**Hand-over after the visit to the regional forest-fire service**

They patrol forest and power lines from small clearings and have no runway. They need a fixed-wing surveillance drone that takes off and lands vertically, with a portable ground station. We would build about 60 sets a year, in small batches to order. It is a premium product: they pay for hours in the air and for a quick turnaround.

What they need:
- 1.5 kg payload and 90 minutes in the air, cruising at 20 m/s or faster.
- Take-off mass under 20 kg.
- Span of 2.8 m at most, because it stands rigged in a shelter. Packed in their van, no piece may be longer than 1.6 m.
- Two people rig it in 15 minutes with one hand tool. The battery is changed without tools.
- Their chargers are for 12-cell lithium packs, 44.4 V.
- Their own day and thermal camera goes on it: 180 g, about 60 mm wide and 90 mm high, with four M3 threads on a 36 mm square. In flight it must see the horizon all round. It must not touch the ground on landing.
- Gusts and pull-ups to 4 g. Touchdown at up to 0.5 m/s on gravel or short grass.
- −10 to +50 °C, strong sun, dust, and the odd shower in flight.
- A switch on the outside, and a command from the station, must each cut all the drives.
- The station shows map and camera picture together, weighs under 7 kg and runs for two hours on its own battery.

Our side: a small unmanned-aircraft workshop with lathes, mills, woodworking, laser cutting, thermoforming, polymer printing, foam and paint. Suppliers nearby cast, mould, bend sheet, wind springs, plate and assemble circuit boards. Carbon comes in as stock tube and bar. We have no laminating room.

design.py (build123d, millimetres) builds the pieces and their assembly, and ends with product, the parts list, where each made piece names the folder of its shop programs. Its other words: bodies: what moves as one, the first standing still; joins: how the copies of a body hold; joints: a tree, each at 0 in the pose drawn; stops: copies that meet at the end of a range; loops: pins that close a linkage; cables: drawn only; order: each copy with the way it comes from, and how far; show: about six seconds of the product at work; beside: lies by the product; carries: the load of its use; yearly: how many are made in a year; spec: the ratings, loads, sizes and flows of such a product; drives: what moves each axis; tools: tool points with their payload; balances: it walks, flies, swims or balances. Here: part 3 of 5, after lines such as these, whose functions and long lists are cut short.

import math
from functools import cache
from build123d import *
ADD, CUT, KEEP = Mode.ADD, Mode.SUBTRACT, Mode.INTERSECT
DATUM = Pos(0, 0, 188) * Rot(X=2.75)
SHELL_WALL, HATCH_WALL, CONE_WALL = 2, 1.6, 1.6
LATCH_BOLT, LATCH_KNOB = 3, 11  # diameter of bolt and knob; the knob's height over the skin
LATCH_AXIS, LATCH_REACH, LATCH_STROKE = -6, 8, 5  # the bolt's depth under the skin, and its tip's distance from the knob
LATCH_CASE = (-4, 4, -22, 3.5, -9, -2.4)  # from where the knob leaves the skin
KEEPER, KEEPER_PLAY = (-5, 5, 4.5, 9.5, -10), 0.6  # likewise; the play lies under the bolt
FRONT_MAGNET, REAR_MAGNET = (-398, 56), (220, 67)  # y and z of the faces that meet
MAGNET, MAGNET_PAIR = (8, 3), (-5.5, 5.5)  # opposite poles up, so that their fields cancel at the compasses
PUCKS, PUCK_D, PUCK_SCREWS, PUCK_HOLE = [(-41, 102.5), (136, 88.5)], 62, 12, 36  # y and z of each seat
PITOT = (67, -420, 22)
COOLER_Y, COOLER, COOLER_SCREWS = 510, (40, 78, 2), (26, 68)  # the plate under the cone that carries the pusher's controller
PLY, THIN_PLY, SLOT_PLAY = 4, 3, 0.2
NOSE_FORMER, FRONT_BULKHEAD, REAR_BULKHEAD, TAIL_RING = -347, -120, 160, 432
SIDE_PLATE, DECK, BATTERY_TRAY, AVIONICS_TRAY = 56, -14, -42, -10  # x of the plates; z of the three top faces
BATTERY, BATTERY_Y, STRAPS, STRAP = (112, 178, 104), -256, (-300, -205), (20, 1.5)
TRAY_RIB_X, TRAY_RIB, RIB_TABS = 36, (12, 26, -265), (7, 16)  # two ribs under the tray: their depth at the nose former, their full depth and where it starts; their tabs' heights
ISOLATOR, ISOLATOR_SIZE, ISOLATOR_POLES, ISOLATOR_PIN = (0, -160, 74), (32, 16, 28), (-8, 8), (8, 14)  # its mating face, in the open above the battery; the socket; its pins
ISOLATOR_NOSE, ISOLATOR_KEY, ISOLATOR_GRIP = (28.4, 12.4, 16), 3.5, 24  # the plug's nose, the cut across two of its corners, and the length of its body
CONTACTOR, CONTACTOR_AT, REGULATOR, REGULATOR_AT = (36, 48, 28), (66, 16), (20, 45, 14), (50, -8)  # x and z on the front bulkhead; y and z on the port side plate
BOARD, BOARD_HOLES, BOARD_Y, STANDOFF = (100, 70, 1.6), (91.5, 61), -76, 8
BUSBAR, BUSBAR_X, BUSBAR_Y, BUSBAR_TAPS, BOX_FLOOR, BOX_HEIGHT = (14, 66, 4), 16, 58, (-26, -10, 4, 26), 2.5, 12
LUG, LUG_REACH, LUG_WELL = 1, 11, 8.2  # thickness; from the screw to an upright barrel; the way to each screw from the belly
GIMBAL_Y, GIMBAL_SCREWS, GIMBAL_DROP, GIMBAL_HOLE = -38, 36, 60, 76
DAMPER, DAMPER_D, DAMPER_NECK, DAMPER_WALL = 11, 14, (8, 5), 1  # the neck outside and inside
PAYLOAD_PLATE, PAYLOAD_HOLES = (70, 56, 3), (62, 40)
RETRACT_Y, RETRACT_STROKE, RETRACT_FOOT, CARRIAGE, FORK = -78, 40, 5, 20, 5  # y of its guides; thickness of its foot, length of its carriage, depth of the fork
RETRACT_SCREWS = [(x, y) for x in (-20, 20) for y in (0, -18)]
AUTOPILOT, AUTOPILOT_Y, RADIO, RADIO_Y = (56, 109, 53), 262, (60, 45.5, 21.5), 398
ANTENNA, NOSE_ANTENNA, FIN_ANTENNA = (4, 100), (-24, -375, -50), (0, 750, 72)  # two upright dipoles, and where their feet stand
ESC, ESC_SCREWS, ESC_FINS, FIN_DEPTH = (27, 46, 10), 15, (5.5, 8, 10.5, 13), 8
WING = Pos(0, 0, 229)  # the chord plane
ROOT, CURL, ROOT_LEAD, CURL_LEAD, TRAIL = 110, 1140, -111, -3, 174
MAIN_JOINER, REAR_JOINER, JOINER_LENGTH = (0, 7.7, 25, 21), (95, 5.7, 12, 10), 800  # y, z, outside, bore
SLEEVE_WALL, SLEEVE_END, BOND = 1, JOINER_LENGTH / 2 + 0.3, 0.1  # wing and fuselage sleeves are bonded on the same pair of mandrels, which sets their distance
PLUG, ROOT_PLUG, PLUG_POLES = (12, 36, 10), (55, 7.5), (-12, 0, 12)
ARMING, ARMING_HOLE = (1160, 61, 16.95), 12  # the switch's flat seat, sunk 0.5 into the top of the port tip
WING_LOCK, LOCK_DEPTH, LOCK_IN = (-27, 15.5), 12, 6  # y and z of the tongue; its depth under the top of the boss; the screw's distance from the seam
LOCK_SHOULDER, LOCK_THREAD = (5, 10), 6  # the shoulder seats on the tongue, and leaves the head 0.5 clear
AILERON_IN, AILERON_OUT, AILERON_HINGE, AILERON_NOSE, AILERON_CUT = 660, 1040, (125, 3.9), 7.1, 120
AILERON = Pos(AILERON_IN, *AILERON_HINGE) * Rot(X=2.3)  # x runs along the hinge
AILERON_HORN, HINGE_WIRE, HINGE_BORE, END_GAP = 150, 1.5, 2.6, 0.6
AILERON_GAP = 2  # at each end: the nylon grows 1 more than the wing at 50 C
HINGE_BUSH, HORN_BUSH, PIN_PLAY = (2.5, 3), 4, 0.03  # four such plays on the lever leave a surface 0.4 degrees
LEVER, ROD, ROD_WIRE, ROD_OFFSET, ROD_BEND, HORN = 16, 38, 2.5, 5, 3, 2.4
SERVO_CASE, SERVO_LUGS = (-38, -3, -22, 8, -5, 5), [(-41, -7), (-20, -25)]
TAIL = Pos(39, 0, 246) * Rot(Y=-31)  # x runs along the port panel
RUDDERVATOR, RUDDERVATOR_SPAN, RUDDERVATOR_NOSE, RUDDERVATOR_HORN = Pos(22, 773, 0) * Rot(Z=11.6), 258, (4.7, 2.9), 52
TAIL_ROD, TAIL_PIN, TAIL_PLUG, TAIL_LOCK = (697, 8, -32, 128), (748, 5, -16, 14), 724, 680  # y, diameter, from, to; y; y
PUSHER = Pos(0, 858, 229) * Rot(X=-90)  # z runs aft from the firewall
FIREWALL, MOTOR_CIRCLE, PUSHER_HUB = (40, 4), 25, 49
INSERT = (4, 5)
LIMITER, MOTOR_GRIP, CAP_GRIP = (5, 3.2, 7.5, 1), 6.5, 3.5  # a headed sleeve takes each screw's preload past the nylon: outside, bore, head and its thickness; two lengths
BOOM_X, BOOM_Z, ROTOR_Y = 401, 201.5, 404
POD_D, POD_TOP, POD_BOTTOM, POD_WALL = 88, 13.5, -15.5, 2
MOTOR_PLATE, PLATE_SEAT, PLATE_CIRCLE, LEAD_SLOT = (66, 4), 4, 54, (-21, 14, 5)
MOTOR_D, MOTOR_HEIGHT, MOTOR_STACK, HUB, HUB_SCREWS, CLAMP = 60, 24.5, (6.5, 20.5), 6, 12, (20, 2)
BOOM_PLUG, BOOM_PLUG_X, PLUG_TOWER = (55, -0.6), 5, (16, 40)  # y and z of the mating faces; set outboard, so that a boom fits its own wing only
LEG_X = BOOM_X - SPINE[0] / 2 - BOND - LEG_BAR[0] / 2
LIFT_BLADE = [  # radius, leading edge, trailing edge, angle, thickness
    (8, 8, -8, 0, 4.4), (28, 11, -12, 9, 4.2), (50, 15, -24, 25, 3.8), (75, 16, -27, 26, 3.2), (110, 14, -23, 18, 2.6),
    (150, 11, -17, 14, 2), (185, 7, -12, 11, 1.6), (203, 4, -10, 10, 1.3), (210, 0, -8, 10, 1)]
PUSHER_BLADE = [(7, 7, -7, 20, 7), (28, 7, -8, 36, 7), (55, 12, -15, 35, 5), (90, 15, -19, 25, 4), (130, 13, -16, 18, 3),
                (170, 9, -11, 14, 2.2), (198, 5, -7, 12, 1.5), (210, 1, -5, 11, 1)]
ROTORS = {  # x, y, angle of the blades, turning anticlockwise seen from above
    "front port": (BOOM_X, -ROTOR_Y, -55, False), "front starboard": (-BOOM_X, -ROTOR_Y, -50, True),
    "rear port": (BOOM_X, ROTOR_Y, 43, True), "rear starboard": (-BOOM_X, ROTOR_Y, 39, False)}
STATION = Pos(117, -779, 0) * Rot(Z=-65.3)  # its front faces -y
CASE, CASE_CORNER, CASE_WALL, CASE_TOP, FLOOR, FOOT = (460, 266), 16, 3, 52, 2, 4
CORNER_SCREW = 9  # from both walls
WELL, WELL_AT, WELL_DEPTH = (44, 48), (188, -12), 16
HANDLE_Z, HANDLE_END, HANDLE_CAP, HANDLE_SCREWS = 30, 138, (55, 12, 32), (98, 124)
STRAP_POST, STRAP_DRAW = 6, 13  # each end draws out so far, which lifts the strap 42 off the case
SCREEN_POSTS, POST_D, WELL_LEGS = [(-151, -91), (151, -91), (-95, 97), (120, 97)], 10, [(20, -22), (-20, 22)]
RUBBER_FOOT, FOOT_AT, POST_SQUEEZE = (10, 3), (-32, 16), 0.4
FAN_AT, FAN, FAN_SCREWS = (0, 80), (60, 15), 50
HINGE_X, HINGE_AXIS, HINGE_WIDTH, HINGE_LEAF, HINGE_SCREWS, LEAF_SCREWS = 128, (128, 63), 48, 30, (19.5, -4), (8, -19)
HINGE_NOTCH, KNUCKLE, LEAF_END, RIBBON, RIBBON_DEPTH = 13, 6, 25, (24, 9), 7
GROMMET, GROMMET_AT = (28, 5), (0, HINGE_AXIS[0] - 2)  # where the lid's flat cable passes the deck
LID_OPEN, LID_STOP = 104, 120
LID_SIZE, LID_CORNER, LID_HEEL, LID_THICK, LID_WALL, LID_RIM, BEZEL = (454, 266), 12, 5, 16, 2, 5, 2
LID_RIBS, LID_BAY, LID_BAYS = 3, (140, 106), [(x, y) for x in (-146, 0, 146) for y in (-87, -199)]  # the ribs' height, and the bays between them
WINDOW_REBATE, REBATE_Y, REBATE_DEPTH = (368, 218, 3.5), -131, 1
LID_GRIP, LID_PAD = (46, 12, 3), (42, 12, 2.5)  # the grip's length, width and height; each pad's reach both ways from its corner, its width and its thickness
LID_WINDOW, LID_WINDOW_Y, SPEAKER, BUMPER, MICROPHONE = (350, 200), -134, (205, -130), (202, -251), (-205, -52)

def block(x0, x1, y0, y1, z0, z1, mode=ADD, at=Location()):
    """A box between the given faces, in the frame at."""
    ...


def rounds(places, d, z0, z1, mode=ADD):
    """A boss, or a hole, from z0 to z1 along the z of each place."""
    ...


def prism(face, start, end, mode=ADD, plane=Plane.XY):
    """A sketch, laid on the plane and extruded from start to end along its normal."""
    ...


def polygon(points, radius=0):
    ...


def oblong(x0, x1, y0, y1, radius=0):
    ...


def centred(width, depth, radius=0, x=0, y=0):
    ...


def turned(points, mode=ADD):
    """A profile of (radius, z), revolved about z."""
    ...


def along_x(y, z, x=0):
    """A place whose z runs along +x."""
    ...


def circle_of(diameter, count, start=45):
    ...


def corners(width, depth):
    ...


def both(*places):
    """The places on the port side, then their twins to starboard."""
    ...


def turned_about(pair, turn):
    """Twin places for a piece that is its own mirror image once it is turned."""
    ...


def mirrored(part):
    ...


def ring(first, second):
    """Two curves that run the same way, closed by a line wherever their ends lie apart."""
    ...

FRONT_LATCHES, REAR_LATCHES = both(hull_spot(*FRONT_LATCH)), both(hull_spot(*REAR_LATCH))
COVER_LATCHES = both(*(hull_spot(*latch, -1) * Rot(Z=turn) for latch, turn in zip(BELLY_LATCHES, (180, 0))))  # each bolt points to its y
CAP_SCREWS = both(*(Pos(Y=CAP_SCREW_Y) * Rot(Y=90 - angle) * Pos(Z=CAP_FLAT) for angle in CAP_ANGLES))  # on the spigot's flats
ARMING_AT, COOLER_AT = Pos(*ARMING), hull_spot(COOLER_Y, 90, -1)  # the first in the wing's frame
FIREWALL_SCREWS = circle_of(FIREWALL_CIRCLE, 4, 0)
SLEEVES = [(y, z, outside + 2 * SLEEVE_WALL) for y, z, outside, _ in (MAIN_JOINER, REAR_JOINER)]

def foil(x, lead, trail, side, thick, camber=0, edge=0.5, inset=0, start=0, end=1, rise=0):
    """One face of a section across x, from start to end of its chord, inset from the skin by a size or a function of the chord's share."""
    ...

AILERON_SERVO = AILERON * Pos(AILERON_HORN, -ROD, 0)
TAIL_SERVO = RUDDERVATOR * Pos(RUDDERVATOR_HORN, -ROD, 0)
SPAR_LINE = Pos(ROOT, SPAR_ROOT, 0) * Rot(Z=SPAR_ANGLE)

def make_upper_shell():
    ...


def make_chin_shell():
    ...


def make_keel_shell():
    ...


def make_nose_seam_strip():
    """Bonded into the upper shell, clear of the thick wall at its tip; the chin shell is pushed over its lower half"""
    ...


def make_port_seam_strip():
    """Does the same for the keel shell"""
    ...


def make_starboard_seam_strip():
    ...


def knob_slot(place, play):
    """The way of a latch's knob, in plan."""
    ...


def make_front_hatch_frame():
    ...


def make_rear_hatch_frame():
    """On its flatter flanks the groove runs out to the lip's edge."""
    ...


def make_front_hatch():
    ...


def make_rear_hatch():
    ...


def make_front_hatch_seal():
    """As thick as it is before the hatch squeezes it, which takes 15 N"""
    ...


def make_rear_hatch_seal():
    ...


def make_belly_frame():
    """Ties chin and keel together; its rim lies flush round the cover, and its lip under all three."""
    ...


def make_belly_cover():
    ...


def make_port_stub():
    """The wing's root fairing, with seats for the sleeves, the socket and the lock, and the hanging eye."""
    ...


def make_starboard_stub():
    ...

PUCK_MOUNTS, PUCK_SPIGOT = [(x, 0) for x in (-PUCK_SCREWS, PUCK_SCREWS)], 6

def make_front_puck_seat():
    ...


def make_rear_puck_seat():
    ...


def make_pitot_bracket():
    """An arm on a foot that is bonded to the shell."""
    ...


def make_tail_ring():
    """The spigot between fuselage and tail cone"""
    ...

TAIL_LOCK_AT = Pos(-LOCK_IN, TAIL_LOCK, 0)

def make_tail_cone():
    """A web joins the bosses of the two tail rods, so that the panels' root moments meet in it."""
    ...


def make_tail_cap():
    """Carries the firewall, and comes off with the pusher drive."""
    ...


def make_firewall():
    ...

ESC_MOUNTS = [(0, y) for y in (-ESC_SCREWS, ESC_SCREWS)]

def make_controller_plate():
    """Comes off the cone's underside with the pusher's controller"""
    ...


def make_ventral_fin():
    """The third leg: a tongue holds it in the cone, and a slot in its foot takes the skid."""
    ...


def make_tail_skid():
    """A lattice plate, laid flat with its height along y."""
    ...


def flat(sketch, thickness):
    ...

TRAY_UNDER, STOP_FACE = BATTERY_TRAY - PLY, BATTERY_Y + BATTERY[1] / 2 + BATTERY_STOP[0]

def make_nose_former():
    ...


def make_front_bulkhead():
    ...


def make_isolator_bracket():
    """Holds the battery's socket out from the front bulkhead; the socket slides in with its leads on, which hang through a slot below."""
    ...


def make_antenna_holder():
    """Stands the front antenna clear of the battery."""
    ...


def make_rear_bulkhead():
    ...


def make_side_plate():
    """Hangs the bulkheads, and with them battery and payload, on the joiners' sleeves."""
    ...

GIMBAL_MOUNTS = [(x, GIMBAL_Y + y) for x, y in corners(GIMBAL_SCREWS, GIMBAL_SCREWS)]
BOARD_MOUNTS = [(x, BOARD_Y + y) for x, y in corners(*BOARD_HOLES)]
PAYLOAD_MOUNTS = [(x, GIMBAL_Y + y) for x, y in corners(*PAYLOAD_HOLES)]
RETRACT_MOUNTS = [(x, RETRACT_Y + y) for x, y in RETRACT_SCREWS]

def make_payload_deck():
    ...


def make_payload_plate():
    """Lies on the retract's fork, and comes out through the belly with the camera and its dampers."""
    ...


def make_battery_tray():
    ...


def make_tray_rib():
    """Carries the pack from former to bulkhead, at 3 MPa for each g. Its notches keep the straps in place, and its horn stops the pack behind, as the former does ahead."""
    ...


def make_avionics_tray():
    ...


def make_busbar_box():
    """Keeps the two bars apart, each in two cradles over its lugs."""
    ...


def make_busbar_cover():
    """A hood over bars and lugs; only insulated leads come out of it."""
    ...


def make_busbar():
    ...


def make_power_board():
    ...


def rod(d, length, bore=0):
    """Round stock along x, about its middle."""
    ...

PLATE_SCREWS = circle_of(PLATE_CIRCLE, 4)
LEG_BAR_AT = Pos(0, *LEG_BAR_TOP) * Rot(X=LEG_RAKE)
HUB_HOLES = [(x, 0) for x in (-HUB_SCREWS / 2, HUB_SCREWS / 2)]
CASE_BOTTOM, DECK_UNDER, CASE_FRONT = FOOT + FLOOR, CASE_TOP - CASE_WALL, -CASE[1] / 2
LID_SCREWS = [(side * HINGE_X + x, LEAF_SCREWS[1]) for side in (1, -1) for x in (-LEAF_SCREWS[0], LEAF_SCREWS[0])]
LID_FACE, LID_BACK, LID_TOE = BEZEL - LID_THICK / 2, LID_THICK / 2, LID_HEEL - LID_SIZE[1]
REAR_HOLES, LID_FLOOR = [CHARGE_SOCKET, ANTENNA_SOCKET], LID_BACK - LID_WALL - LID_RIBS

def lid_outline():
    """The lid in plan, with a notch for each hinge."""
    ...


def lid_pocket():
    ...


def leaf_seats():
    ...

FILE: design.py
@cache
def make_station_lid():
    with BuildPart() as part:
        prism(lid_outline(), LID_FACE, LID_BACK)
        for recess in [lid_pocket(), *leaf_seats()]:
            prism(recess, LID_FACE, LID_FLOOR, CUT)
        for at in LID_BAYS:
            prism(centred(*LID_BAY, 7, *at), LID_FACE, LID_BACK - LID_WALL, CUT)
        block(-RIBBON[0] / 2, RIBBON[0] / 2, -LID_RIM, LID_HEEL, LID_FACE, LID_FACE + RIBBON_DEPTH, CUT)
        rounds(LID_SCREWS, 3.4, 0, LID_BACK, CUT)
    return part.part


def bezel_blank():
    with BuildSketch() as sketch:
        add(lid_outline())
        add(centred(*LID_WINDOW, 2, 0, LID_WINDOW_Y), mode=CUT)
        add(oblong(-RIBBON[0] / 2, RIBBON[0] / 2, -RIBBON[1], 2 * LID_HEEL, 2), mode=CUT)  # the flat cable bends here when the lid shuts
        with Locations(SPEAKER, (-SPEAKER[0], SPEAKER[1])):
            with GridLocations(5, 5, 4, 9):
                Circle(1.25, mode=CUT)
        with Locations(MICROPHONE):
            Circle(1.5, mode=CUT)
    return flat(sketch, BEZEL)


@cache
def make_station_bezel():
    """Its face, toward -z, is rebated round the window."""
    with BuildPart() as part:
        add(bezel_blank())
        prism(centred(*WINDOW_REBATE, 0, REBATE_Y), -BEZEL / 2, REBATE_DEPTH - BEZEL / 2, CUT)
    return part.part


def guard_ribs(places, z0, z1):
    for x, y, width, depth in places:
        block(x - width / 2, x + width / 2, y - depth / 2, y + depth / 2, z0, z1, CUT)


@cache
def make_right_guard():
    """Wraps a corner of the case, which lies toward -x and +y, and stands on a rubber foot."""
    screw = [(-CORNER_SCREW, CORNER_SCREW)]
    with BuildPart() as part:
        prism(polygon([(3, -3), (3, 30), (-50, 30), (-50, -3)], 3), 1, 30)
        prism(oblong(-80, 3, -3, 80, CASE_CORNER + 3), 0, 30, KEEP)
        prism(polygon([(-51, 23), (-26, 23), (-19, 30), (-19, 31), (-51, 31)]), -40, 5, CUT, Plane.XZ)
        prism(oblong(-80, BOND, -BOND, 80, CASE_CORNER + BOND), FOOT, 31, CUT)
        guard_ribs([(x, -3, 2, 2) for x in (-44, -38, -32, -26)] + [(3, y, 2, 2) for y in (19, 24)], -1, 14)
        rounds(screw, 3.4, 0, FOOT, CUT)
        rounds(screw, 6.4, 0, 2, CUT)
        rounds([FOOT_AT], RUBBER_FOOT[0] + 0.6, 0, RUBBER_FOOT[1], CUT)
    return part.part


@cache
def make_left_guard():
    return mirrored(make_right_guard())


@cache
def make_lid_guard():
    """Wraps a top corner of the lid, which lies toward -x and +y."""
    with BuildPart() as part:
        prism(polygon([(3, -3), (3, 46), (-12, 46), (-46, 12), (-46, -3)], 2), LID_FACE, LID_BACK + 2)
        prism(oblong(-80, 3, -3, 80, LID_CORNER + 3), LID_FACE, LID_BACK + 2, KEEP)
        prism(oblong(-80, BOND, -BOND, 80, LID_CORNER + BOND), -20, LID_BACK, CUT)
        guard_ribs([rib for at in (28, 34, 40) for rib in ((-at, -3, 2, 2), (3, at, 2, 2))], -20, 20)
    return part.part


@cache
def make_lid_pad():
    """A ribbed guard round a lower corner of the lid, which lies toward -x and -y."""
    reach, width, thick = LID_PAD
    with BuildPart() as part:
        prism(oblong(-80, thick, -80, thick, LID_CORNER + thick), -width / 2, width / 2)
        prism(oblong(-90, BOND, -90, BOND, LID_CORNER + BOND), -width, width, CUT)
        block(-reach, thick, -reach, thick, -width, width, KEEP)
        guard_ribs([rib for at in (18, 24, 30, 36) for rib in ((-at, thick, 2, 2), (thick, -at, 2, 2))], -width, width)
    return part.part


@cache
def make_lid_grip():
    """Amid the lid's top edge, for the finger that opens it."""
    length, width, height = LID_GRIP
    with BuildPart() as part:
        prism(centred(length, width, 2), 0, height)
        chamfer(part.edges().group_by(Axis.Z)[-1], 0.8)
    return part.part


STRAP_END, STRAP_HEIGHT, STRAP_TAIL = HANDLE_END - HANDLE_CAP[0], 26, 3
STRAP_TIP = HANDLE_SCREWS[0] + STRAP_DRAW + STRAP_POST / 2 + 5


@cache
def make_handle_strap():
    """z points out of the front wall; its slotted ends slide under the caps, and its steel band lays it flat again."""
    with BuildSketch() as bow:
        with BuildLine():
            Polyline((STRAP_END - 20, 0), (STRAP_END - 0.5, 0), (STRAP_END - 0.5, 9))
            ThreePointArc((STRAP_END - 0.5, 9), (0, 22), (0.5 - STRAP_END, 9))
            Polyline((0.5 - STRAP_END, 9), (0.5 - STRAP_END, 0), (20 - STRAP_END, 0))
            ThreePointArc((20 - STRAP_END, 0), (0, 14), (STRAP_END - 20, 0))
        make_face()
    with BuildPart() as arrows:  # a shallow field at each end points to the middle
        for side in (1, -1):
            prism(polygon([(side * x, y) for x, y in ((52, 0), (64, -10), (79, -10), (79, 10), (64, 10))]), 9, 30)
        prism(Pos(0, -0.7) * bow.sketch, -STRAP_HEIGHT, STRAP_HEIGHT, CUT, Plane.XZ)
    with BuildPart() as part:
        prism(bow.sketch, -STRAP_HEIGHT / 2, STRAP_HEIGHT / 2, plane=Plane.XZ)
        add(arrows.part, mode=CUT)
        block(-STRAP_TIP, STRAP_TIP, -9, 9, 0, STRAP_TAIL)
        block(20 - STRAP_END, STRAP_END - 20, -10, 10, 0, STRAP_TAIL, CUT)
        for y in (-5, 5):
            block(-45, 45, y - 1, y + 1, 17, 30, CUT)
        with BuildSketch():
            with Locations(*[(side * (HANDLE_SCREWS[0] + STRAP_DRAW / 2), 0) for side in (1, -1)]):
                SlotCenterToCenter(STRAP_DRAW, STRAP_POST + 0.4)
        extrude(amount=STRAP_TAIL, mode=CUT)
    return part.part


@cache
def make_handle_cap():
    length, thick, height = HANDLE_CAP
    with BuildPart() as part:
        prism(oblong(STRAP_END, HANDLE_END, -height / 2, height / 2, 3), 0, thick)
        chamfer(part.edges().group_by(Axis.Z)[-1], 1.5)
        block(STRAP_END - 1, STRAP_TIP + 1, -9.3, 9.3, 0, STRAP_TAIL + 0.3, CUT)
        rounds([(HANDLE_SCREWS[0], 0)], STRAP_POST, 0, STRAP_TAIL + 1)
        prism(polygon([(HANDLE_END - 34, -6), (HANDLE_END - 27, -12), (HANDLE_END - 3, -12), (HANDLE_END - 3, 12), (HANDLE_END - 27, 12), (HANDLE_END - 34, 6)]),
              thick - 0.4, thick, CUT)
        for x in range(HANDLE_END - 22, HANDLE_END - 5, 5):
            block(x - 0.8, x + 0.8, -9, 9, thick - 0.9, thick, CUT)
        rounds([(x, 0) for x in HANDLE_SCREWS], 2.3, 0, thick - 3, CUT)
    return part.part


@cache
def make_joystick_well():
    with BuildPart() as part:
        prism(centred(WELL[0] + 10, WELL[1] + 10, 9), -2, 0)
        prism(centred(WELL[0] + 4, WELL[1] + 4, 9), -WELL_DEPTH - 2, 0)
        rounds(WELL_LEGS, 7, CASE_BOTTOM - DECK_UNDER, -WELL_DEPTH - 1)  # screwed to the floor, which takes the thumb's force
        rounds(WELL_LEGS, 2.3, CASE_BOTTOM - DECK_UNDER, CASE_BOTTOM - DECK_UNDER + 10, CUT)
        prism(centred(*WELL, 7), -WELL_DEPTH, 0, CUT)
        rounds([(0, 0)], 16.2, -WELL_DEPTH - 2, 0, CUT)
    return part.part

# ================================================================ Bought parts

@cache
def make_screw(d, length, head, height, shape="cap"):
    """shape: cap (ISO 4762), button (ISO 7380), flange (ISO 7380-2) or pan (tapping, with a point)."""
    crown = {"cap": [(head / 2, height - 0.3), (head / 2 - 0.3, height)], "button": [(head / 2, 0.3), (head * 0.38, height * 0.75), (head * 0.24, height)],
             "flange": [(head / 2, height * 0.4), (head * 0.38, height * 0.4), (head * 0.22, height)],
             "pan": [(head / 2, height * 0.55), (head * 0.33, height)]}[shape]
    point = [(0.2, -length), (d / 2, 0.8 * d - length)] if shape == "pan" else [(0.38 * d, -length), (d / 2, 0.12 * d - length)]
    with BuildPart() as part:
        turned([(0, -length), *point, (d / 2, 0), (head / 2, 0), *crown, (0, height)])
        with BuildSketch(Plane.XY.offset(height)):
            if shape == "pan":
                Rectangle(d, 0.25 * d)
                Rectangle(0.25 * d, d)
            else:
                RegularPolygon(0.46 * d if shape == "cap" else 0.37 * d, 6)
        extrude(amount=-0.6 * height, mode=CUT)
    return part.part


@cache
def make_nut(d, flats, height, collar=0):
    with BuildPart() as part:
        with BuildSketch():
            RegularPolygon(flats / 2, 6, major_radius=False)
        extrude(amount=height)
        if collar:
            rounds([(0, 0)], 0.9 * flats, height, height + collar)
        rounds([(0, 0)], d, 0, height + collar, CUT)
    return part.part


@cache
def make_sleeve(outside, bore, z0, z1):
    """A bush, washer, spacer, bearing or magnet along z."""
    with BuildPart() as part:
        rounds([(0, 0)], outside, z0, z1)
        if bore:
            rounds([(0, 0)], bore, z0, z1, CUT)
    return part.part


@cache
def make_limiter(length):
    """A headed sleeve; its end stands on z = 0."""
    outside, bore, head, thick = LIMITER
    with BuildPart() as part:
        turned([(bore / 2, 0), (outside / 2, 0), (outside / 2, length - thick), (head / 2, length - thick), (head / 2, length), (bore / 2, length)])
    return part.part


@cache
def make_tube(outside, bore, length):
    return rod(outside, length, bore)


@cache
def make_bar(width, depth, z0, z1, bore=0):
    """Flat bar or square tube along z."""
    with BuildPart() as part:
        prism(centred(width, depth), z0, z1)
        if bore:
            prism(centred(bore, bore), z0, z1, CUT)
    return part.part


@cache
def make_unit(width, depth, height, radius=2, taps=()):
    """A boxed unit that stands on z = 0, with M3 holes from below."""
    with BuildPart() as part:
        prism(centred(width, depth, radius), 0, height)
        if taps:
            rounds(taps, 3, 0, 6, CUT)
    return part.part


def stator_stack(outside, root, slots_round, z0, z1):
    """Laminated teeth with their windings between them"""
    rounds([(0, 0)], outside, z0, z1)
    with BuildSketch(Plane.XY.offset(z0)) as slots_sketch:
        with PolarLocations((outside + root) / 4 + 1, slots_round):
            Rectangle((outside - root) / 2 + 2, 1.4)
    extrude(slots_sketch.sketch, z1 - z0, mode=CUT)


def magnets(inside, outside, poles, z0, z1):
    width = 0.8 * math.pi * inside / poles
    with BuildSketch(Plane.XY.offset(z0)) as poles_sketch:
        with PolarLocations((inside + outside) / 4 + 0.1, poles):
            Rectangle((outside - inside) / 2 + 0.2, width)
    extrude(poles_sketch.sketch, z1 - z0)


LIFT_BEARINGS, PUSHER_BEARINGS, BEARING_WIDTH, PRESS = (1, 13.5), (1, 31), 5, 0.015
END_FLOAT = 0.2  # from the flange of the screw in a shaft's end to the inner ring
LIFT_SHAFT_SCREW, PUSHER_SHAFT_SCREW = (3, 6, 6.9, 1.65, "flange"), (4, 8, 9.4, 2.2, "flange")  # ISO 7380-2
LIFT_SHAFT_TAP, PUSHER_SHAFT_TAP = 8, 10  # depth of the threads in the shafts' ends
LIFT_SHAFT_END, PUSHER_SHAFT_END = LIFT_BEARINGS[0] - END_FLOAT, PUSHER_BEARINGS[0] - END_FLOAT


@cache
def make_lift_stator():
    """Its base is sunk in the pod, and rises round the bell as a vented rim."""
    rim, (bottom, top) = MOTOR_D / 2, MOTOR_STACK
    with BuildPart() as part:
        stator_stack(52, 30, 24, bottom, top)
        rounds([(0, 0)], 22, top - 2, top + 1, CUT)
        turned([(0, 0), (rim + 1.5, 0), (rim + 1.5, 12.5), (rim + 0.5, 12.5), (rim + 0.5, 6), (9, 6), (9, 7), (0, 7)])
        for turn in range(0, 360, 30):
            block(rim - 1, rim + 3, -5, 5, 6, 8, CUT, Rot(Z=turn))
        rounds([(0, 0)], 9, 0, top + 1, CUT)
        rounds([(0, 0)], 11 - PRESS, 0, LIFT_BEARINGS[0] + BEARING_WIDTH, CUT)
        rounds([(0, 0)], 11 - PRESS, LIFT_BEARINGS[1], top + 1, CUT)
        rounds(circle_of(MOTOR_CIRCLE, 4), 3, 0, 6, CUT)
    return part.part


@cache
def make_lift_bell():
    """It rests by a shoulder on the upper bearing; in flight the screw in its shaft's end pulls on the lower one"""
    rim, (bottom, top), tip = MOTOR_D / 2, MOTOR_STACK, MOTOR_HEIGHT + HUB + CLAMP[1]
    end, shoulder = LIFT_SHAFT_END, LIFT_BEARINGS[1] + BEARING_WIDTH
    with BuildPart() as part:
        turned([(0, end), (2.48, end), (2.48, shoulder), (3.25, shoulder), (3.25, top - 1.5), (10, top - 1.5), (10, top + 0.8), (rim - 1.5, top + 0.8), (rim - 1.5, bottom),
                (rim, bottom), (rim, top + 1.5), (rim - 1.5, top + 2.5), (11, top + 2.5), (10, MOTOR_HEIGHT), (2, MOTOR_HEIGHT), (2, tip), (0, tip)])
        magnets(52.8, MOTOR_D - 3, 22, bottom, top)
        rounds(HUB_HOLES, 3, MOTOR_HEIGHT - 5, MOTOR_HEIGHT, CUT)
        rounds([(0, 0)], LIFT_SHAFT_SCREW[0], end, end + LIFT_SHAFT_TAP, CUT)
    return part.part


@cache
def make_pusher_stator():
    with BuildPart() as part:
        stator_stack(41, 24, 12, 12, 35)
        turned([(0, 0), (23, 0), (24, 1), (24, 8), (10, 8), (10, 36), (0, 36)])
        rounds([(0, 0)], 13, 0, 36, CUT)
        rounds([(0, 0)], 16 - PRESS, 0, PUSHER_BEARINGS[0] + BEARING_WIDTH, CUT)
        rounds([(0, 0)], 16 - PRESS, PUSHER_BEARINGS[1], 36, CUT)
        rounds(circle_of(MOTOR_CIRCLE, 4), 4, 0, 7, CUT)
    return part.part


@cache
def make_pusher_bell():
    """It pushes by a shoulder on the rear bearing; the screw in its shaft's end holds it when the propeller drags"""
    end, shoulder = PUSHER_SHAFT_END, PUSHER_BEARINGS[1] + BEARING_WIDTH
    with BuildPart() as part:
        turned([(0, end), (3.98, end), (3.98, shoulder), (5, shoulder), (5, 38), (23.25, 38), (23.25, 8.5), (25, 8.5), (25, 39), (21, 43), (11, 44), (11, PUSHER_HUB),
                (4, PUSHER_HUB), (4, 75), (0, 75)])
        magnets(41.8, 46.5, 14, 12, 35)
        rounds(circle_of(32, 6), 7, 37, 45, CUT)
        rounds([(0, 0)], PUSHER_SHAFT_SCREW[0], end, end + PUSHER_SHAFT_TAP, CUT)
    return part.part


def blade(rows, hand):
    """Along +x; with hand 1 it leads toward +y and pulls toward +z."""
    def section(radius, lead, trail, angle, thick):
        faces = [foil(radius, -lead, -trail, side, thick / (lead - trail), 0.03, 0.15) for side in (1, -1)]
        cos, sin = math.cos(math.radians(angle)), math.sin(math.radians(angle))
        return ring(*([Vector(p.X, -hand * (p.Y * cos + p.Z * sin), p.Z * cos - p.Y * sin) for p in face] for face in faces))

    return Solid.make_loft([section(*row) for row in rows])


@cache
def make_lift_propeller(hand):
    with BuildPart() as part:
        rounds([(0, 0)], 26, -HUB / 2, HUB / 2)
        with PolarLocations(0, 2):
            add(blade(LIFT_BLADE, hand))
        for z0, z1 in ((HUB / 2, 9), (-9, -HUB / 2)):
            rounds([(0, 0)], 24, z0, z1, CUT)
        rounds([(0, 0)], 4.05, -HUB, HUB, CUT)
        rounds(HUB_HOLES, 3.2, -HUB, HUB, CUT)
    return part.part


@cache
def make_pusher_propeller():
    with BuildPart() as part:
        rounds([(0, 0)], 24, -6, 6)
        with PolarLocations(0, 2):
            add(blade(PUSHER_BLADE, 1))
        rounds([(0, 0)], 8.05, -7, 7, CUT)
    return part.part


@cache
def make_speed_controller():
    """A potted board on a sink whose fins hang under z = 0: with 50 cm2 in the rotor's wash, two minutes of hover warm it by 35 K"""
    end = ESC[1] / 2
    fin = polygon([(-end, 0), (-end, -3), (-end / 3, -FIN_DEPTH), (end / 3, -FIN_DEPTH), (end, -3), (end, 0)])
    with BuildPart() as part:
        prism(centred(*ESC[:2]), 0, ESC[2])
        for x in (side * x for x in ESC_FINS for side in (1, -1)):
            prism(fin, x - 0.5, x + 0.5, plane=Plane.YZ)
        rounds(ESC_MOUNTS, 3, 0, 6, CUT)
    return part.part


@cache
def make_servo_case():
    with BuildPart() as part:
        block(*SERVO_CASE)
        rounds(SERVO_LUGS, 6.6, -0.75, 0.75)
        rounds(SERVO_LUGS, 2.4, -0.75, 0.75, CUT)
        rounds([along_x(0, 0)], 5.1, -11, 0, CUT)
    return part.part


@cache
def make_servo_arm():
    with BuildPart() as part:
        rounds([along_x(0, 0)], 5, -10.9, 0)
        rounds([along_x(0, 0)], 8, -2.9, HORN / 2)
        prism(polygon([(-3.5, 0), (-2.6, -LEVER), (2.6, -LEVER), (3.5, 0)]), -HORN / 2, HORN / 2, plane=Plane.YZ)
        rounds([along_x(0, -LEVER)], 5.6, -HORN / 2, HORN / 2)
        rounds([along_x(0, -LEVER)], ROD_WIRE + PIN_PLAY, -HORN, HORN, CUT)
    return part.part


@cache
def make_connector(size, pins, male):
    """The plug lies under z = 0 with its pins above; the socket lies over them, with a funnel to each."""
    (width, length, depth), play = size, 0.04
    with BuildPart() as part:
        prism(centred(width, length, 3 if size == PLUG else 0), *((-depth, 0) if male else (0, depth)))
        for y, d in pins:
            rounds([(0, y)], d if male else d + play, 0, 0.6 * depth + (0 if male else 0.5), ADD if male else CUT)
            if not male:
                with Locations((0, y, 0)):
                    Cone(0.5 * d + min(0.6 * d, 1), 0.5 * d + play / 2, 1, align=(Align.CENTER, Align.CENTER, Align.MIN), mode=CUT)
    return part.part


POWER_PINS = ((PLUG_POLES[0], 5.5), (PLUG_POLES[2], 5.5), *((y, 1) for y in (-6.9, -4.6, -2.3, 0, 2.3, 4.6, 6.9)))
SERVO_PINS = tuple((y, 0.8) for y in (-2.54, 0, 2.54))


def isolator_nose(grown):
    """Two corners are cut off at the minus pole, so that it mates one way only."""
    x, y, key = ISOLATOR_NOSE[0] / 2 + grown, ISOLATOR_NOSE[1] / 2 + grown, ISOLATOR_KEY
    return polygon([(x, -y), (x, y), (key - x, y), (-x, y - key), (-x, key - y), (key - x, -y)])


@cache
def make_battery_plug():
    """The pack's half, always live: its two contacts lie at the bottom of holes in its nose, where no finger or tool bridges them."""
    (d, _), length = ISOLATOR_PIN, ISOLATOR_NOSE[2]
    with BuildPart() as part:
        prism(centred(*ISOLATOR_SIZE[:2]), -ISOLATOR_GRIP, 0)
        prism(isolator_nose(0), 0, length)
        chamfer(part.edges().group_by(Axis.Z)[-1], 0.6)
        rounds([(x, 0) for x in ISOLATOR_POLES], d - 0.03, 1, length, CUT)
        rounds([(x, 0) for x in ISOLATOR_POLES], d + 0.6, length - 4, length, CUT)
    return part.part


@cache
def make_battery_socket():
    """The aircraft's half, dead until it is mated: its pins stand in a shroud."""
    (d, length), floor = ISOLATOR_PIN, ISOLATOR_NOSE[2] + 1
    with BuildPart() as part:
        prism(centred(*ISOLATOR_SIZE[:2]), 0, ISOLATOR_SIZE[2])
        prism(isolator_nose(0.15), 0, floor, CUT)
        rounds([(x, 0) for x in ISOLATOR_POLES], d, floor - length, floor)
    return part.part


@cache
def make_lug(upright_barrel):
    """A ring terminal; its barrel lies toward +x."""
    with BuildPart() as part:
        rounds([(0, 0)], 9, 0, LUG)
        block(0, LUG_REACH, -3, 3, 0, LUG)
        if upright_barrel:
            rounds([(LUG_REACH, 0)], 6.5, 0.5, 12)
        else:
            rounds([along_x(0, 4.2)], 8, 7.5, 18)
        rounds([(0, 0)], 4.3, 0, LUG, CUT)
    return part.part


@cache
def make_battery():
    with BuildPart() as part:
        prism(oblong(-BATTERY[0] / 2, BATTERY[0] / 2, 0, BATTERY[2], 8), -BATTERY[1] / 2, BATTERY[1] / 2, plane=Plane.XZ)
    return part.part


@cache
def make_battery_strap():
    (width, thick), half = STRAP, BATTERY[0] / 2
    with BuildPart() as part:
        for grown, mode in ((thick, ADD), (0, CUT)):
            with BuildSketch(Plane.XZ) as loop:
                add(oblong(-half - grown, half + grown, -PLY - grown, BATTERY[2] + grown))
                fillet(loop.vertices().group_by(Axis.Y)[-1], 8 + grown)
            extrude(amount=width / 2, both=True, mode=mode)
    return part.part


@cache
def make_puck():
    rim = PUCK_D / 2
    with BuildPart() as part:
        with BuildSketch(Plane.XZ):
            with BuildLine():
                Polyline((0, 12), (0, 0), (rim - 6, 0), (rim, 5.5), (rim, 7), (rim - 3, 9.2))
                RadiusArc((rim - 3, 9.2), (0, 12), -140)
            make_face()
        revolve(axis=Axis.Z)
        rounds(PUCK_MOUNTS, 3, 0, 6, CUT)
    return part.part


@cache
def make_pitot():
    with BuildPart() as part:
        turned([(0, -14), (2, -14), (2, 57), (1.5, 59.5), (0.6, 60), (0.6, 40), (0, 40)])
    return part.part


@cache
def make_latch():
    """A sprung bolt with a bevelled nose. Its knob draws it clear of the frame, where a detent keeps it, and is then the hatch's grip."""
    radius = LATCH_BOLT / 2
    with BuildPart() as part:
        rounds([Pos(Z=LATCH_AXIS) * Rot(X=-90)], LATCH_BOLT, -LATCH_REACH, LATCH_REACH)
        prism(Pos(LATCH_REACH, LATCH_AXIS) * polygon([(0, radius - 0.3), (0, -radius), (KEEPER[2] - LATCH_REACH, -radius)]), -radius, radius, CUT, Plane.YZ)
        turned([(0, LATCH_AXIS), (radius - 0.3, LATCH_AXIS), (radius - 0.3, LATCH_CASE[5]), (radius, LATCH_CASE[5]), (radius, LATCH_KNOB - 0.5), (radius - 0.5, LATCH_KNOB), (0, LATCH_KNOB)])
    return part.part


@cache
def make_latch_case():
    """Holds the bolt's spring and its detent"""
    with BuildPart() as part:
        block(*LATCH_CASE)
        rounds([Pos(Z=LATCH_AXIS) * Rot(X=-90)], LATCH_BOLT + 0.06, -LATCH_REACH - LATCH_STROKE, LATCH_REACH, CUT)
        extrude(knob_slot(Pos(Z=LATCH_AXIS), -0.5), -LATCH_AXIS, mode=CUT)
    return part.part


@cache
def make_lock_screw():
    """Its shoulder stands on z = 0."""
    d, head = LOCK_SHOULDER
    with BuildPart() as part:
        turned([(0, -LOCK_THREAD), (1.5, -LOCK_THREAD), (2, 0.5 - LOCK_THREAD), (2, 0), (d / 2, 0), (d / 2, head),
                (4, head), (4, head + 2), (2.6, head + 3), (2.6, head + 6), (0, head + 6.5)])
        prism(centred(15, 2.6, 1.2), head + 1.5, head + 4.5)
    return part.part


@cache
def make_damper():
    """A hollow silicone barrel with an M3 stud below and an M3 socket above. On four of them the camera rings at 21 Hz, and gets a fifteenth of the rotors' shaking"""
    (neck, core), belly, end = (d / 2 for d in DAMPER_NECK), DAMPER_D / 2, 1.5
    with BuildPart() as part:
        with BuildSketch(Plane.XZ):
            with BuildLine():
                Polyline((neck, end), (neck, 0), (1.5, 0), (1.5, -5), (0, -5), (0, end), (core, end))
                ThreePointArc((neck, end), (belly, DAMPER / 2), (neck, DAMPER - end))
                Polyline((neck, DAMPER - end), (neck, DAMPER), (1.5, DAMPER), (1.5, DAMPER - 4), (0, DAMPER - 4), (0, DAMPER - 4.5), (core, DAMPER - 4.5), (core, DAMPER - end))
                ThreePointArc((core, end), (belly - DAMPER_WALL, DAMPER / 2), (core, DAMPER - end))
            make_face()
        revolve(axis=Axis.Z)
        rounds([along_x(0, DAMPER / 2)], 1.5, 3, belly + 1, CUT)  # lets it breathe
    return part.part


RETRACT_GUIDES, RETRACT_END = [(x, 0) for x in (-11, 11)], -RETRACT_FOOT - CARRIAGE - RETRACT_STROKE


@cache
def make_retract_frame():
    """Hangs under z = 0: a foot, two guide rods, the lead screw between them, and the geared motor ahead"""
    with BuildPart() as part:
        prism(oblong(-25, 25, -24, 6, 3), -RETRACT_FOOT, 0)
        rounds(RETRACT_GUIDES, 5, RETRACT_END, 0)
        rounds([(0, 0)], 4, RETRACT_END, 0)
        block(-15, 15, -9, 5, RETRACT_END - 4, RETRACT_END)
        block(-12, 12, -9, -6.5, RETRACT_END, 0)
        block(-6, 6, -21, -9, -36, 0)
        rounds(RETRACT_SCREWS, 3, -RETRACT_FOOT, 0, CUT)
    return part.part


@cache
def make_retract_carriage():
    """Its top lies on z = 0; a fork reaches aft under the payload plate"""
    half, reach = PAYLOAD_PLATE[0] / 2, GIMBAL_Y - RETRACT_Y
    with BuildPart() as part:
        block(-16, 16, -6, 6, -CARRIAGE, 0)
        block(-half, half, 6, reach + PAYLOAD_HOLES[1] / 2 + 5, -FORK, 0)
        block(8 - half, half - 8, 14, 2 * reach, -FORK, 0, CUT)
        rounds(RETRACT_GUIDES, 5.05, -CARRIAGE, 0, CUT)
        rounds([(0, 0)], 4.05, -CARRIAGE, 0, CUT)
        rounds([(x, reach + y) for x, y in corners(*PAYLOAD_HOLES)], 3.4, -FORK, 0, CUT)
    return part.part


GIMBAL_BASE, BALL_D, BALL_WIDTH = 18, 56, 44


@cache
def make_gimbal_base():
    """Hangs under z = 0 and holds the pan motor"""
    with BuildPart() as part:
        prism(centred(GIMBAL_SCREWS + 12, GIMBAL_SCREWS + 12, 6), -6, 0)
        rounds([(0, 0)], 46, -GIMBAL_BASE, 0)
        rounds(corners(GIMBAL_SCREWS, GIMBAL_SCREWS), 3, -6, 0, CUT)
        rounds([(0, 0)], 20.1, -GIMBAL_BASE, -8, CUT)
        rounds([(0, 0)], 26.1, -12.1, -8, CUT)
    return part.part


@cache
def make_gimbal_yoke():
    with BuildPart() as part:
        turned([(0, -8.1), (13, -8.1), (13, -12), (10, -12), (10, -GIMBAL_BASE - 0.5), (30, -GIMBAL_BASE - 0.5), (30, -GIMBAL_BASE - 7), (0, -GIMBAL_BASE - 7)])
        for side in (1, -1):
            inner, outer = side * (BALL_WIDTH / 2 + 0.3), side * 28.5
            block(inner, outer, -9, 9, -GIMBAL_DROP, -GIMBAL_BASE - 6)
            rounds([along_x(0, -GIMBAL_DROP)], 28, inner, outer)
        rounds([along_x(0, -GIMBAL_DROP)], 10.1, -26.6, 26.6, CUT)
    return part.part


@cache
def make_camera_ball():
    """Its day and thermal lenses look toward -y."""
    with BuildPart() as part:
        Sphere(BALL_D / 2)
        block(-BALL_WIDTH / 2, BALL_WIDTH / 2, -BALL_D, BALL_D, -BALL_D, BALL_D, KEEP)
        rounds([along_x(0, 0)], 10, -26.5, 26.5)
        for x, d in ((-8, 17), (10, 13)):
            rounds([Pos(x, 0, 0) * Rot(X=90)], d, 20, 30, CUT)
    return part.part


@cache
def make_arming_switch():
    """Its button is sunk in a collar, so that a knock doesn't work it."""
    body, barb = ARMING_HOLE / 2 - 0.05, -SHELL_WALL - 0.3
    with BuildPart() as part:
        turned([(0, -16), (body - 1, -16), (body + 0.5, barb), (body, barb), (body, 0), (8, 0), (7.5, 3), (5.5, 3), (5.5, 1), (4.5, 1), (4.5, 2.5), (0, 2.5)])
    return part.part


@cache
def make_button(thread, head, square=False):
    """A panel button; its flange stands on z = 0."""
    with BuildPart() as part:
        rounds([(0, 0)], thread, -18, 0)
        if square:
            prism(centred(head, head, 1.5), 0, 1.2)
        else:
            turned([(0, 0), (head / 2, 0), (head / 2, 0.6), (head / 2 - 1, 1.2), (0, 1.2)])
        rounds([(0, 0)], head - 4, 1.2, 2.2)
    return part.part


@cache
def make_charging_socket():
    with BuildPart() as part:
        turned([(0, -13), (3.25, -13), (3.25, -8), (4, -8), (4, 0), (5, 0), (5, 2), (2.8, 2), (2.8, -7), (1, -7), (1, 1), (0, 1)])
    return part.part


@cache
def make_antenna_socket():
    """SMA; its collar lies under z = 0, inside the wall."""
    with BuildPart() as part:
        turned([(0, -10), (2, -10), (2, -2), (4.5, -2), (4.5, 0), (3.175, 0), (3.175, 11), (2.3, 11), (2.3, 9), (0, 9)])
    return part.part


@cache
def make_joystick():
    with BuildPart() as part:
        turned([(0, -10), (8, -10), (8, 0), (13, 0), (12, 4), (8, 8), (3.5, 10), (3.5, 13), (7, 14), (7, 17), (4, 19), (0, 19)])
    return part.part


@cache
def make_screen(width, depth, radius, glass):
    """Its glass stands glass high in the window, over a wider frame under z = 0."""
    with BuildPart() as part:
        prism(centred(width + 12, depth + 12, 2), -8, 0)
        prism(centred(width - 0.6, depth - 0.6, radius), 0, glass)
    return part.part


@cache
def make_fan():
    with BuildPart() as part:
        prism(centred(FAN[0], FAN[0], 4), 0, FAN[1])
        rounds([(0, 0)], FAN[0] - 4, 0, FAN[1], CUT)
        rounds([(0, 0)], 24, 0, FAN[1] - 1)
        for turn in (0, 60, 120):
            block(-FAN[0] / 2 + 1, FAN[0] / 2 - 1, -1.5, 1.5, 0, 2, at=Rot(Z=turn))
        rounds(corners(FAN_SCREWS, FAN_SCREWS), 3, 0, 6, CUT)
    return part.part


@cache
def make_hinge_foot():
    """The torque hinge's fixed half, about its axis; the leaf meets its heel at the end of its travel."""
    deck = CASE_TOP - HINGE_AXIS[1]
    cos, sin = math.cos(math.radians(LID_STOP)), math.sin(math.radians(LID_STOP))
    stop = [(KNUCKLE * sin - t * cos, KNUCKLE * cos + t * sin) for t in (2, 6)]
    with BuildPart() as part:
        prism(polygon([(-12, deck), (-12, -6.5), (stop[0][0], -6.5), *stop, (11, 0), (11, deck)]), -HINGE_WIDTH / 2, HINGE_WIDTH / 2, plane=Plane.YZ)
        for side in (1, -1):
            inner, outer = sorted((side * (HINGE_LEAF / 2 + 0.1), side * HINGE_WIDTH / 2))
            prism(polygon([(-12, -7), (-6.5, 1), (6.5, 1), (6.5, -7)]), inner, outer, plane=Plane.YZ)
            rounds([along_x(0, 0)], 14, inner, outer)
        rounds([along_x(0, 0)], 5, -HINGE_LEAF / 2 - 1, HINGE_LEAF / 2 + 1)
        rounds([(side * HINGE_SCREWS[0], HINGE_SCREWS[1]) for side in (1, -1)], 3, deck, deck + 7, CUT)
    return part.part


@cache
def make_hinge_leaf():
    with BuildPart() as part:
        rounds([along_x(0, 0)], 2 * KNUCKLE, -HINGE_LEAF / 2, HINGE_LEAF / 2)
        block(-HINGE_LEAF / 2, HINGE_LEAF / 2, 1 - HINGE_NOTCH, 0, -KNUCKLE, KNUCKLE)
        block(-HINGE_LEAF / 2, HINGE_LEAF / 2, -LEAF_END, 0, 1 - KNUCKLE, LID_FLOOR)
        rounds([along_x(0, 0)], 5, -HINGE_LEAF, HINGE_LEAF, CUT)
        rounds([(side * LEAF_SCREWS[0], LEAF_SCREWS[1]) for side in (1, -1)], 3, LID_FLOOR - 7, LID_FLOOR, CUT)
    return part.part


@cache
def make_grommet():
    """Its waist is the deck's thickness, under z = 0."""
    with BuildPart() as part:
        for grown, z0, z1, mode in ((2, 0, 0.8, ADD), (0, -CASE_WALL, 0, ADD), (2, -CASE_WALL - 0.8, -CASE_WALL, ADD), (-2.6, -5, 1, CUT)):
            with BuildSketch(Plane.XY.offset(z0)):
                SlotOverall(GROMMET[0] + grown, GROMMET[1] + grown)
            extrude(amount=z1 - z0, mode=mode)
    return part.part


@cache
def make_foot():
    d, height = RUBBER_FOOT
    with BuildPart() as part:
        turned([(0, 0), (d / 2, 0), (d / 2 - 0.8, -height), (0, -height)])
    return part.part


@cache
def make_bumper():
    with BuildPart() as part:
        with BuildSketch():
            SlotOverall(14, 9)
        extrude(amount=-3, taper=15)
    return part.part


# ================================================================ Where the copies stand

def on(frame, points, z=0, turn=Location()):
    return [frame * Pos(x, y, z) * turn for x, y in points]


def each(frames, *places):
    return [frame * place for frame in frames for place in places]


DOWN = Rot(X=180)
ACROSS_Y, ACROSS_X = Rot(X=90), Plane.YZ.location  # stand a flat piece across y, or across x
TAILS = both(TAIL)
MAIN_SPARS = each(turned_about(both(WING * SPAR_LINE), Rot(Z=180)), ACROSS_Y)
ARMS = [Pos(x, y, BOOM_Z) * Rot(Z=0 if y < 0 else 180) for x, y, _, _ in ROTORS.values()]
PLATE_LIMITERS = [at for arm in ARMS for at in on(arm, PLATE_SCREWS, PLATE_SEAT, DOWN)]
FIREWALL_LIMITERS, CAP_LIMITERS = on(PUSHER, FIREWALL_SCREWS, -FIREWALL[1], DOWN), each([DATUM], *CAP_SCREWS)
MOTOR_BASE = PLATE_SEAT + MOTOR_PLATE[1]
BELLS = [Pos(x, y, BOOM_Z + MOTOR_BASE) * Rot(Z=angle) for x, y, angle, _ in ROTORS.values()]
LIFT_HUBS = [(bell * Pos(Z=MOTOR_HEIGHT + HUB / 2), anticlockwise) for bell, (*_, anticlockwise) in zip(BELLS, ROTORS.values())]
SERVO_PLACES = (WING * AILERON_SERVO, TAIL * TAIL_SERVO)
SERVOS = both(*SERVO_PLACES)  # port aileron, port ruddervator, then starboard
PYLONS = both(Pos(BOOM_X, 0, BOOM_Z))
LOCKS = both(WING * Pos(ROOT - LOCK_IN, *WING_LOCK), TAIL * TAIL_LOCK_AT)
POWER_PLUGS = both(WING * Pos(ROOT, *ROOT_PLUG) * Rot(Y=-90), WING * Pos(BOOM_X + BOOM_PLUG_X, *BOOM_PLUG))
TAIL_PLUGS = both(TAIL * Pos(0, TAIL_PLUG, 0) * Rot(Y=-90))
LATCHES = each([DATUM], *FRONT_LATCHES, *REAR_LATCHES, *COVER_LATCHES)
MAGNETS = [DATUM * Pos(x, y, z + dz) for y, z in (FRONT_MAGNET, REAR_MAGNET) for dz in (-MAGNET[1], 0) for x in MAGNET_PAIR]  # the frame's two, then the hatch's
PUCK_PLACES = [DATUM * Pos(0, y, z) for y, z in PUCKS]
ISOLATOR_PLACE = DATUM * Pos(*ISOLATOR) * Rot(X=-90)  # z runs aft
BAR_PLACES = [DATUM * Pos(x, BUSBAR_Y, DECK + BOX_FLOOR) for x in (BUSBAR_X, -BUSBAR_X)]  # plus, minus; under the lugs
FLAT_LUGS = each(BAR_PLACES, Pos(0, BUSBAR_TAPS[0]) * Rot(Z=-90), Pos(0, BUSBAR_TAPS[3]) * Rot(Z=90))  # battery, pusher
UPRIGHT_LUGS = each(BAR_PLACES, Pos(0, BUSBAR_TAPS[1]), Pos(0, BUSBAR_TAPS[2]) * Rot(Z=180))  # port, starboard
SENSOR, SENSOR_Y, SENSOR_Z = (14, 30, 28), -70, 8
BOARD_PLACE = DATUM * Pos(0, BOARD_Y, DECK + STANDOFF)
RETRACT = DATUM * Pos(0, RETRACT_Y, DECK - PLY)
PLATE_UNDER = DECK - PLY - RETRACT_FOOT
GIMBAL = DATUM * Pos(0, GIMBAL_Y, PLATE_UNDER - DAMPER)
CAMERA_DIP = 60
PAD, AIRSPEED, AIRSPEED_Z = 4, (24, 12, 10), -36
PUSHER_ESC = DATUM * COOLER_AT * Pos(Z=-COOLER[2]) * Rot(Y=180)
CONTROLLERS = each(ARMS, Pos(Z=POD_BOTTOM + POD_WALL)) + [PUSHER_ESC]
HINGE_LINES = ((WING * AILERON, AILERON_OUT - AILERON_IN, AILERON_GAP), (TAIL * RUDDERVATOR, RUDDERVATOR_SPAN, END_GAP))
HINGE_BUSHES = both(*(line * along_x(0, 0, x) for line, span, gap in HINGE_LINES
                      for x in (-HINGE_BUSH[1], gap, span - gap - HINGE_BUSH[1], span)))  # of each four, the middle two are the surface's
LEG_BARS = [Pos(X=side * LEG_X) * LEG_BAR_AT for side in (1, -1)]
HINGES = [Pos(side * HINGE_X, 0, 0) for side in (1, -1)]
CASE_CORNERS = [STATION * Rot(Z=turn) for turn in (0, 180)]
GUARD_FEET = each(CASE_CORNERS, *(Pos(side * (CASE[0] / 2 + FOOT_AT[0]), CASE_FRONT + FOOT_AT[1], RUBBER_FOOT[1]) for side in (1, -1)))  # right, left
SPEAKERS = [SPEAKER, (-SPEAKER[0], SPEAKER[1])]
M3x6, M3x8, M3x10, M3x12 = ((3, length, 5.7, 1.65, "button") for length in (6, 8, 10, 12))
M4x5, TAPPING = (4, 5, 7.6, 2.2, "button"), (2.9, 9.5, 5.5, 2.4, "pan")

if __name__ == "__main__":
    assembly = Compound(children=[
        DATUM * make_upper_shell(),  # Upper shell-1
        DATUM * make_chin_shell(),  # Chin shell-1
        DATUM * make_keel_shell(),  # Keel shell-1
        DATUM * make_nose_seam_strip(),  # Nose seam strip-1
        DATUM * make_port_seam_strip(),  # Port seam strip-1
        DATUM * make_starboard_seam_strip(),  # Starboard seam strip-1
        DATUM * make_belly_frame(),  # Belly frame-1
        DATUM * make_belly_cover(),  # Belly cover-1
        DATUM * make_front_hatch_frame(),  # Front hatch frame-1
        DATUM * make_front_hatch(),  # Front hatch-1
        DATUM * make_rear_hatch_frame(),  # Rear hatch frame-1
        DATUM * make_rear_hatch(),  # Rear hatch-1
        *[at * make_latch() for at in LATCHES],  # Hatch latch
        *[at * make_latch_case() for at in LATCHES],  # Latch case
        DATUM * make_front_hatch_seal(),  # Front hatch seal-1
        DATUM * make_rear_hatch_seal(),  # Rear hatch seal-1
        *[at * make_sleeve(MAGNET[0], 0, 0, MAGNET[1]) for at in MAGNETS],  # Hatch magnet
        WING * make_port_stub(),  # Port stub-1
        WING * make_starboard_stub(),  # Starboard stub-1
        WING * Pos(0, *MAIN_JOINER[:2]) * make_tube(SLEEVES[0][2], MAIN_JOINER[2] + BOND, 2 * ROOT),  # Main centre sleeve-1
        WING * Pos(0, *REAR_JOINER[:2]) * make_tube(SLEEVES[1][2], REAR_JOINER[2] + BOND, 2 * ROOT),  # Rear centre sleeve-1
        WING * Pos(0, *MAIN_JOINER[:2]) * make_tube(*MAIN_JOINER[2:], JOINER_LENGTH),  # Main joiner-1
        WING * Pos(0, *REAR_JOINER[:2]) * make_tube(*REAR_JOINER[2:], JOINER_LENGTH),  # Rear joiner-1
        PUCK_PLACES[0] * make_front_puck_seat(),  # Front puck seat-1
        PUCK_PLACES[1] * make_rear_puck_seat(),  # Rear puck seat-1
        *[at * make_puck() for at in PUCK_PLACES],  # GNSS puck
        *[at * make_screw(*M3x10) for puck in PUCK_PLACES for at in on(puck, PUCK_MOUNTS, -PUCK_SPIGOT, DOWN)],  # Puck screw, nylon patch
        DATUM * Pos(*PITOT) * make_pitot_bracket(),  # Pitot bracket-1
        DATUM * Pos(*PITOT) * Rot(X=90) * make_pitot(),  # Pitot tube-1

        DATUM * Pos(Y=NOSE_FORMER) * ACROSS_Y * make_nose_former(),  # Nose former-1
        DATUM * Pos(Y=FRONT_BULKHEAD) * ACROSS_Y * make_front_bulkhead(),  # Front bulkhead-1

        DATUM * Pos(Y=REAR_BULKHEAD) * ACROSS_Y * make_rear_bulkhead(),  # Rear bulkhead-1
        *[DATUM * Pos(X=side * SIDE_PLATE) * ACROSS_X * make_side_plate() for side in (1, -1)],  # Side plate
        DATUM * Pos(Z=DECK - PLY / 2) * make_payload_deck(),  # Payload deck-1
        DATUM * Pos(Z=BATTERY_TRAY - PLY / 2) * make_battery_tray(),  # Battery tray-1
        *[DATUM * Pos(side * TRAY_RIB_X, 0, TRAY_UNDER) * ACROSS_X * make_tray_rib() for side in (1, -1)],  # Tray rib
        DATUM * Pos(Z=AVIONICS_TRAY - THIN_PLY / 2) * make_avionics_tray(),  # Avionics tray-1
        DATUM * Pos(0, BATTERY_Y, BATTERY_TRAY) * make_battery(),  # Flight battery-1
        *[DATUM * Pos(0, y, BATTERY_TRAY) * make_battery_strap() for y in STRAPS],  # Battery strap
        ISOLATOR_PLACE * make_isolator_bracket(),  # Isolator bracket-1
        ISOLATOR_PLACE * make_battery_plug(),  # Battery plug-1
        ISOLATOR_PLACE * make_battery_socket(),  # Battery socket-1
        DATUM * Pos(CONTACTOR_AT[0], FRONT_BULKHEAD - PLY / 2, CONTACTOR_AT[1]) * ACROSS_Y * make_unit(*CONTACTOR),  # Drive contactor-1
        DATUM * along_x(*REGULATOR_AT, SIDE_PLATE + PLY / 2) * make_unit(*REGULATOR),  # Servo regulator-1
        DATUM * along_x(SENSOR_Y, SENSOR_Z, SIDE_PLATE + PLY / 2) * make_unit(*SENSOR),  # Current sensor-1
        DATUM * Pos(0, BUSBAR_Y, DECK) * make_busbar_box(),  # Busbar box-1
        DATUM * Pos(0, BUSBAR_Y, DECK) * make_busbar_cover(),  # Busbar cover-1
        *[at * Pos(Z=LUG) * make_busbar() for at in BAR_PLACES],  # Busbar
        *[at * make_lug(False) for at in FLAT_LUGS],  # Flat lug
        *[at * make_lug(True) for at in UPRIGHT_LUGS],  # Upright lug
        *[at * DOWN * make_screw(*M4x5) for at in FLAT_LUGS + UPRIGHT_LUGS],  # Lug screw, thread lock
        BOARD_PLACE * make_power_board(),  # Power board-1
        *[at * make_sleeve(5.5, 3, 0, STANDOFF) for at in on(DATUM, BOARD_MOUNTS, DECK)],  # Board standoff
        *[at * make_screw(3, 5, 5.7, 1.65, "button") for at in on(DATUM, BOARD_MOUNTS, DECK + STANDOFF + BOARD[2])],  # Board screw, thread lock
        *[at * make_screw(*M3x8) for at in on(DATUM, BOARD_MOUNTS, DECK - PLY, DOWN) + on(DATUM, RETRACT_MOUNTS, DECK)],  # Deck screw, thread lock
        RETRACT * make_retract_frame(),  # Retract frame-1
        RETRACT * Pos(Z=-RETRACT_FOOT) * make_retract_carriage(),  # Retract carriage-1
        DATUM * Pos(0, GIMBAL_Y, PLATE_UNDER + PAYLOAD_PLATE[2] / 2) * make_payload_plate(),  # Payload plate-1
        *[at * make_screw(*M3x6) for at in on(DATUM, GIMBAL_MOUNTS, PLATE_UNDER + PAYLOAD_PLATE[2])],  # Payload screw, thread lock
        *[at * make_screw(*M3x8) for at in on(DATUM, PAYLOAD_MOUNTS, PLATE_UNDER - FORK, DOWN)],  # Fork screw, thread lock
        *[at * make_damper() for at in on(DATUM, GIMBAL_MOUNTS, PLATE_UNDER - DAMPER)],  # Gimbal damper
        GIMBAL * make_gimbal_base(),  # Gimbal base-1
        GIMBAL * make_gimbal_yoke(),  # Gimbal yoke-1
        GIMBAL * Pos(Z=-GIMBAL_DROP) * Rot(X=CAMERA_DIP) * make_camera_ball(),  # Camera ball-1
        *[at * make_unit(12, 16, PAD) for at in on(DATUM * Pos(Y=AUTOPILOT_Y), corners(AUTOPILOT[0] - 14, AUTOPILOT[1] - 20), AVIONICS_TRAY)],  # Autopilot damper
        DATUM * Pos(0, AUTOPILOT_Y, AVIONICS_TRAY + PAD) * make_unit(*AUTOPILOT, 6),  # Autopilot-1
        DATUM * Pos(0, RADIO_Y, AVIONICS_TRAY) * make_unit(*RADIO, 3),  # Air radio-1
        DATUM * Pos(*NOSE_ANTENNA) * make_antenna_holder(),  # Antenna holder-1
        *[at * make_sleeve(ANTENNA[0], 0, 0, ANTENNA[1]) for at in (DATUM * Pos(*NOSE_ANTENNA), Pos(*FIN_ANTENNA))],  # Link antenna
        WING * ARMING_AT * make_arming_switch(),  # Arming switch-1
        DATUM * Pos(0, NOSE_FORMER - PLY / 2, AIRSPEED_Z) * Rot(X=90) * make_unit(*AIRSPEED),  # Airspeed sensor-1

        DATUM * make_tail_ring(),  # Tail ring-1
        DATUM * make_tail_cone(),  # Tail cone-1
        DATUM * make_tail_cap(),  # Tail cap-1
        *[at * make_sleeve(INSERT[0], 3, -INSERT[1], 0) for at in CAP_LIMITERS],  # Tail cap insert
        *[at * make_limiter(CAP_GRIP) for at in CAP_LIMITERS],  # Tail cap sleeve
        *[at * Pos(Z=CAP_GRIP) * make_screw(*M3x8) for at in CAP_LIMITERS],  # Tail cap screw, thread lock
        DATUM * COOLER_AT * Pos(Z=-COOLER[2] / 2) * make_controller_plate(),  # Controller plate-1
        *[at * make_screw(*TAPPING) for at in on(DATUM * COOLER_AT, corners(*COOLER_SCREWS))],  # Controller plate screw
        Location() * make_ventral_fin(),  # Ventral fin-1
        ACROSS_X * make_tail_skid(),  # Tail skid-1
        PUSHER * Pos(Z=-FIREWALL[1]) * make_firewall(),  # Firewall-1
        *[at * Pos(Z=MOTOR_GRIP) * make_screw(*M3x10) for at in FIREWALL_LIMITERS],  # Firewall screw, thread lock
        PUSHER * make_pusher_stator(),  # Pusher stator-1
        PUSHER * make_pusher_bell(),  # Pusher bell-1
        *[PUSHER * Pos(Z=z) * make_sleeve(16, 8, 0, BEARING_WIDTH) for z in PUSHER_BEARINGS],  # Pusher bearing
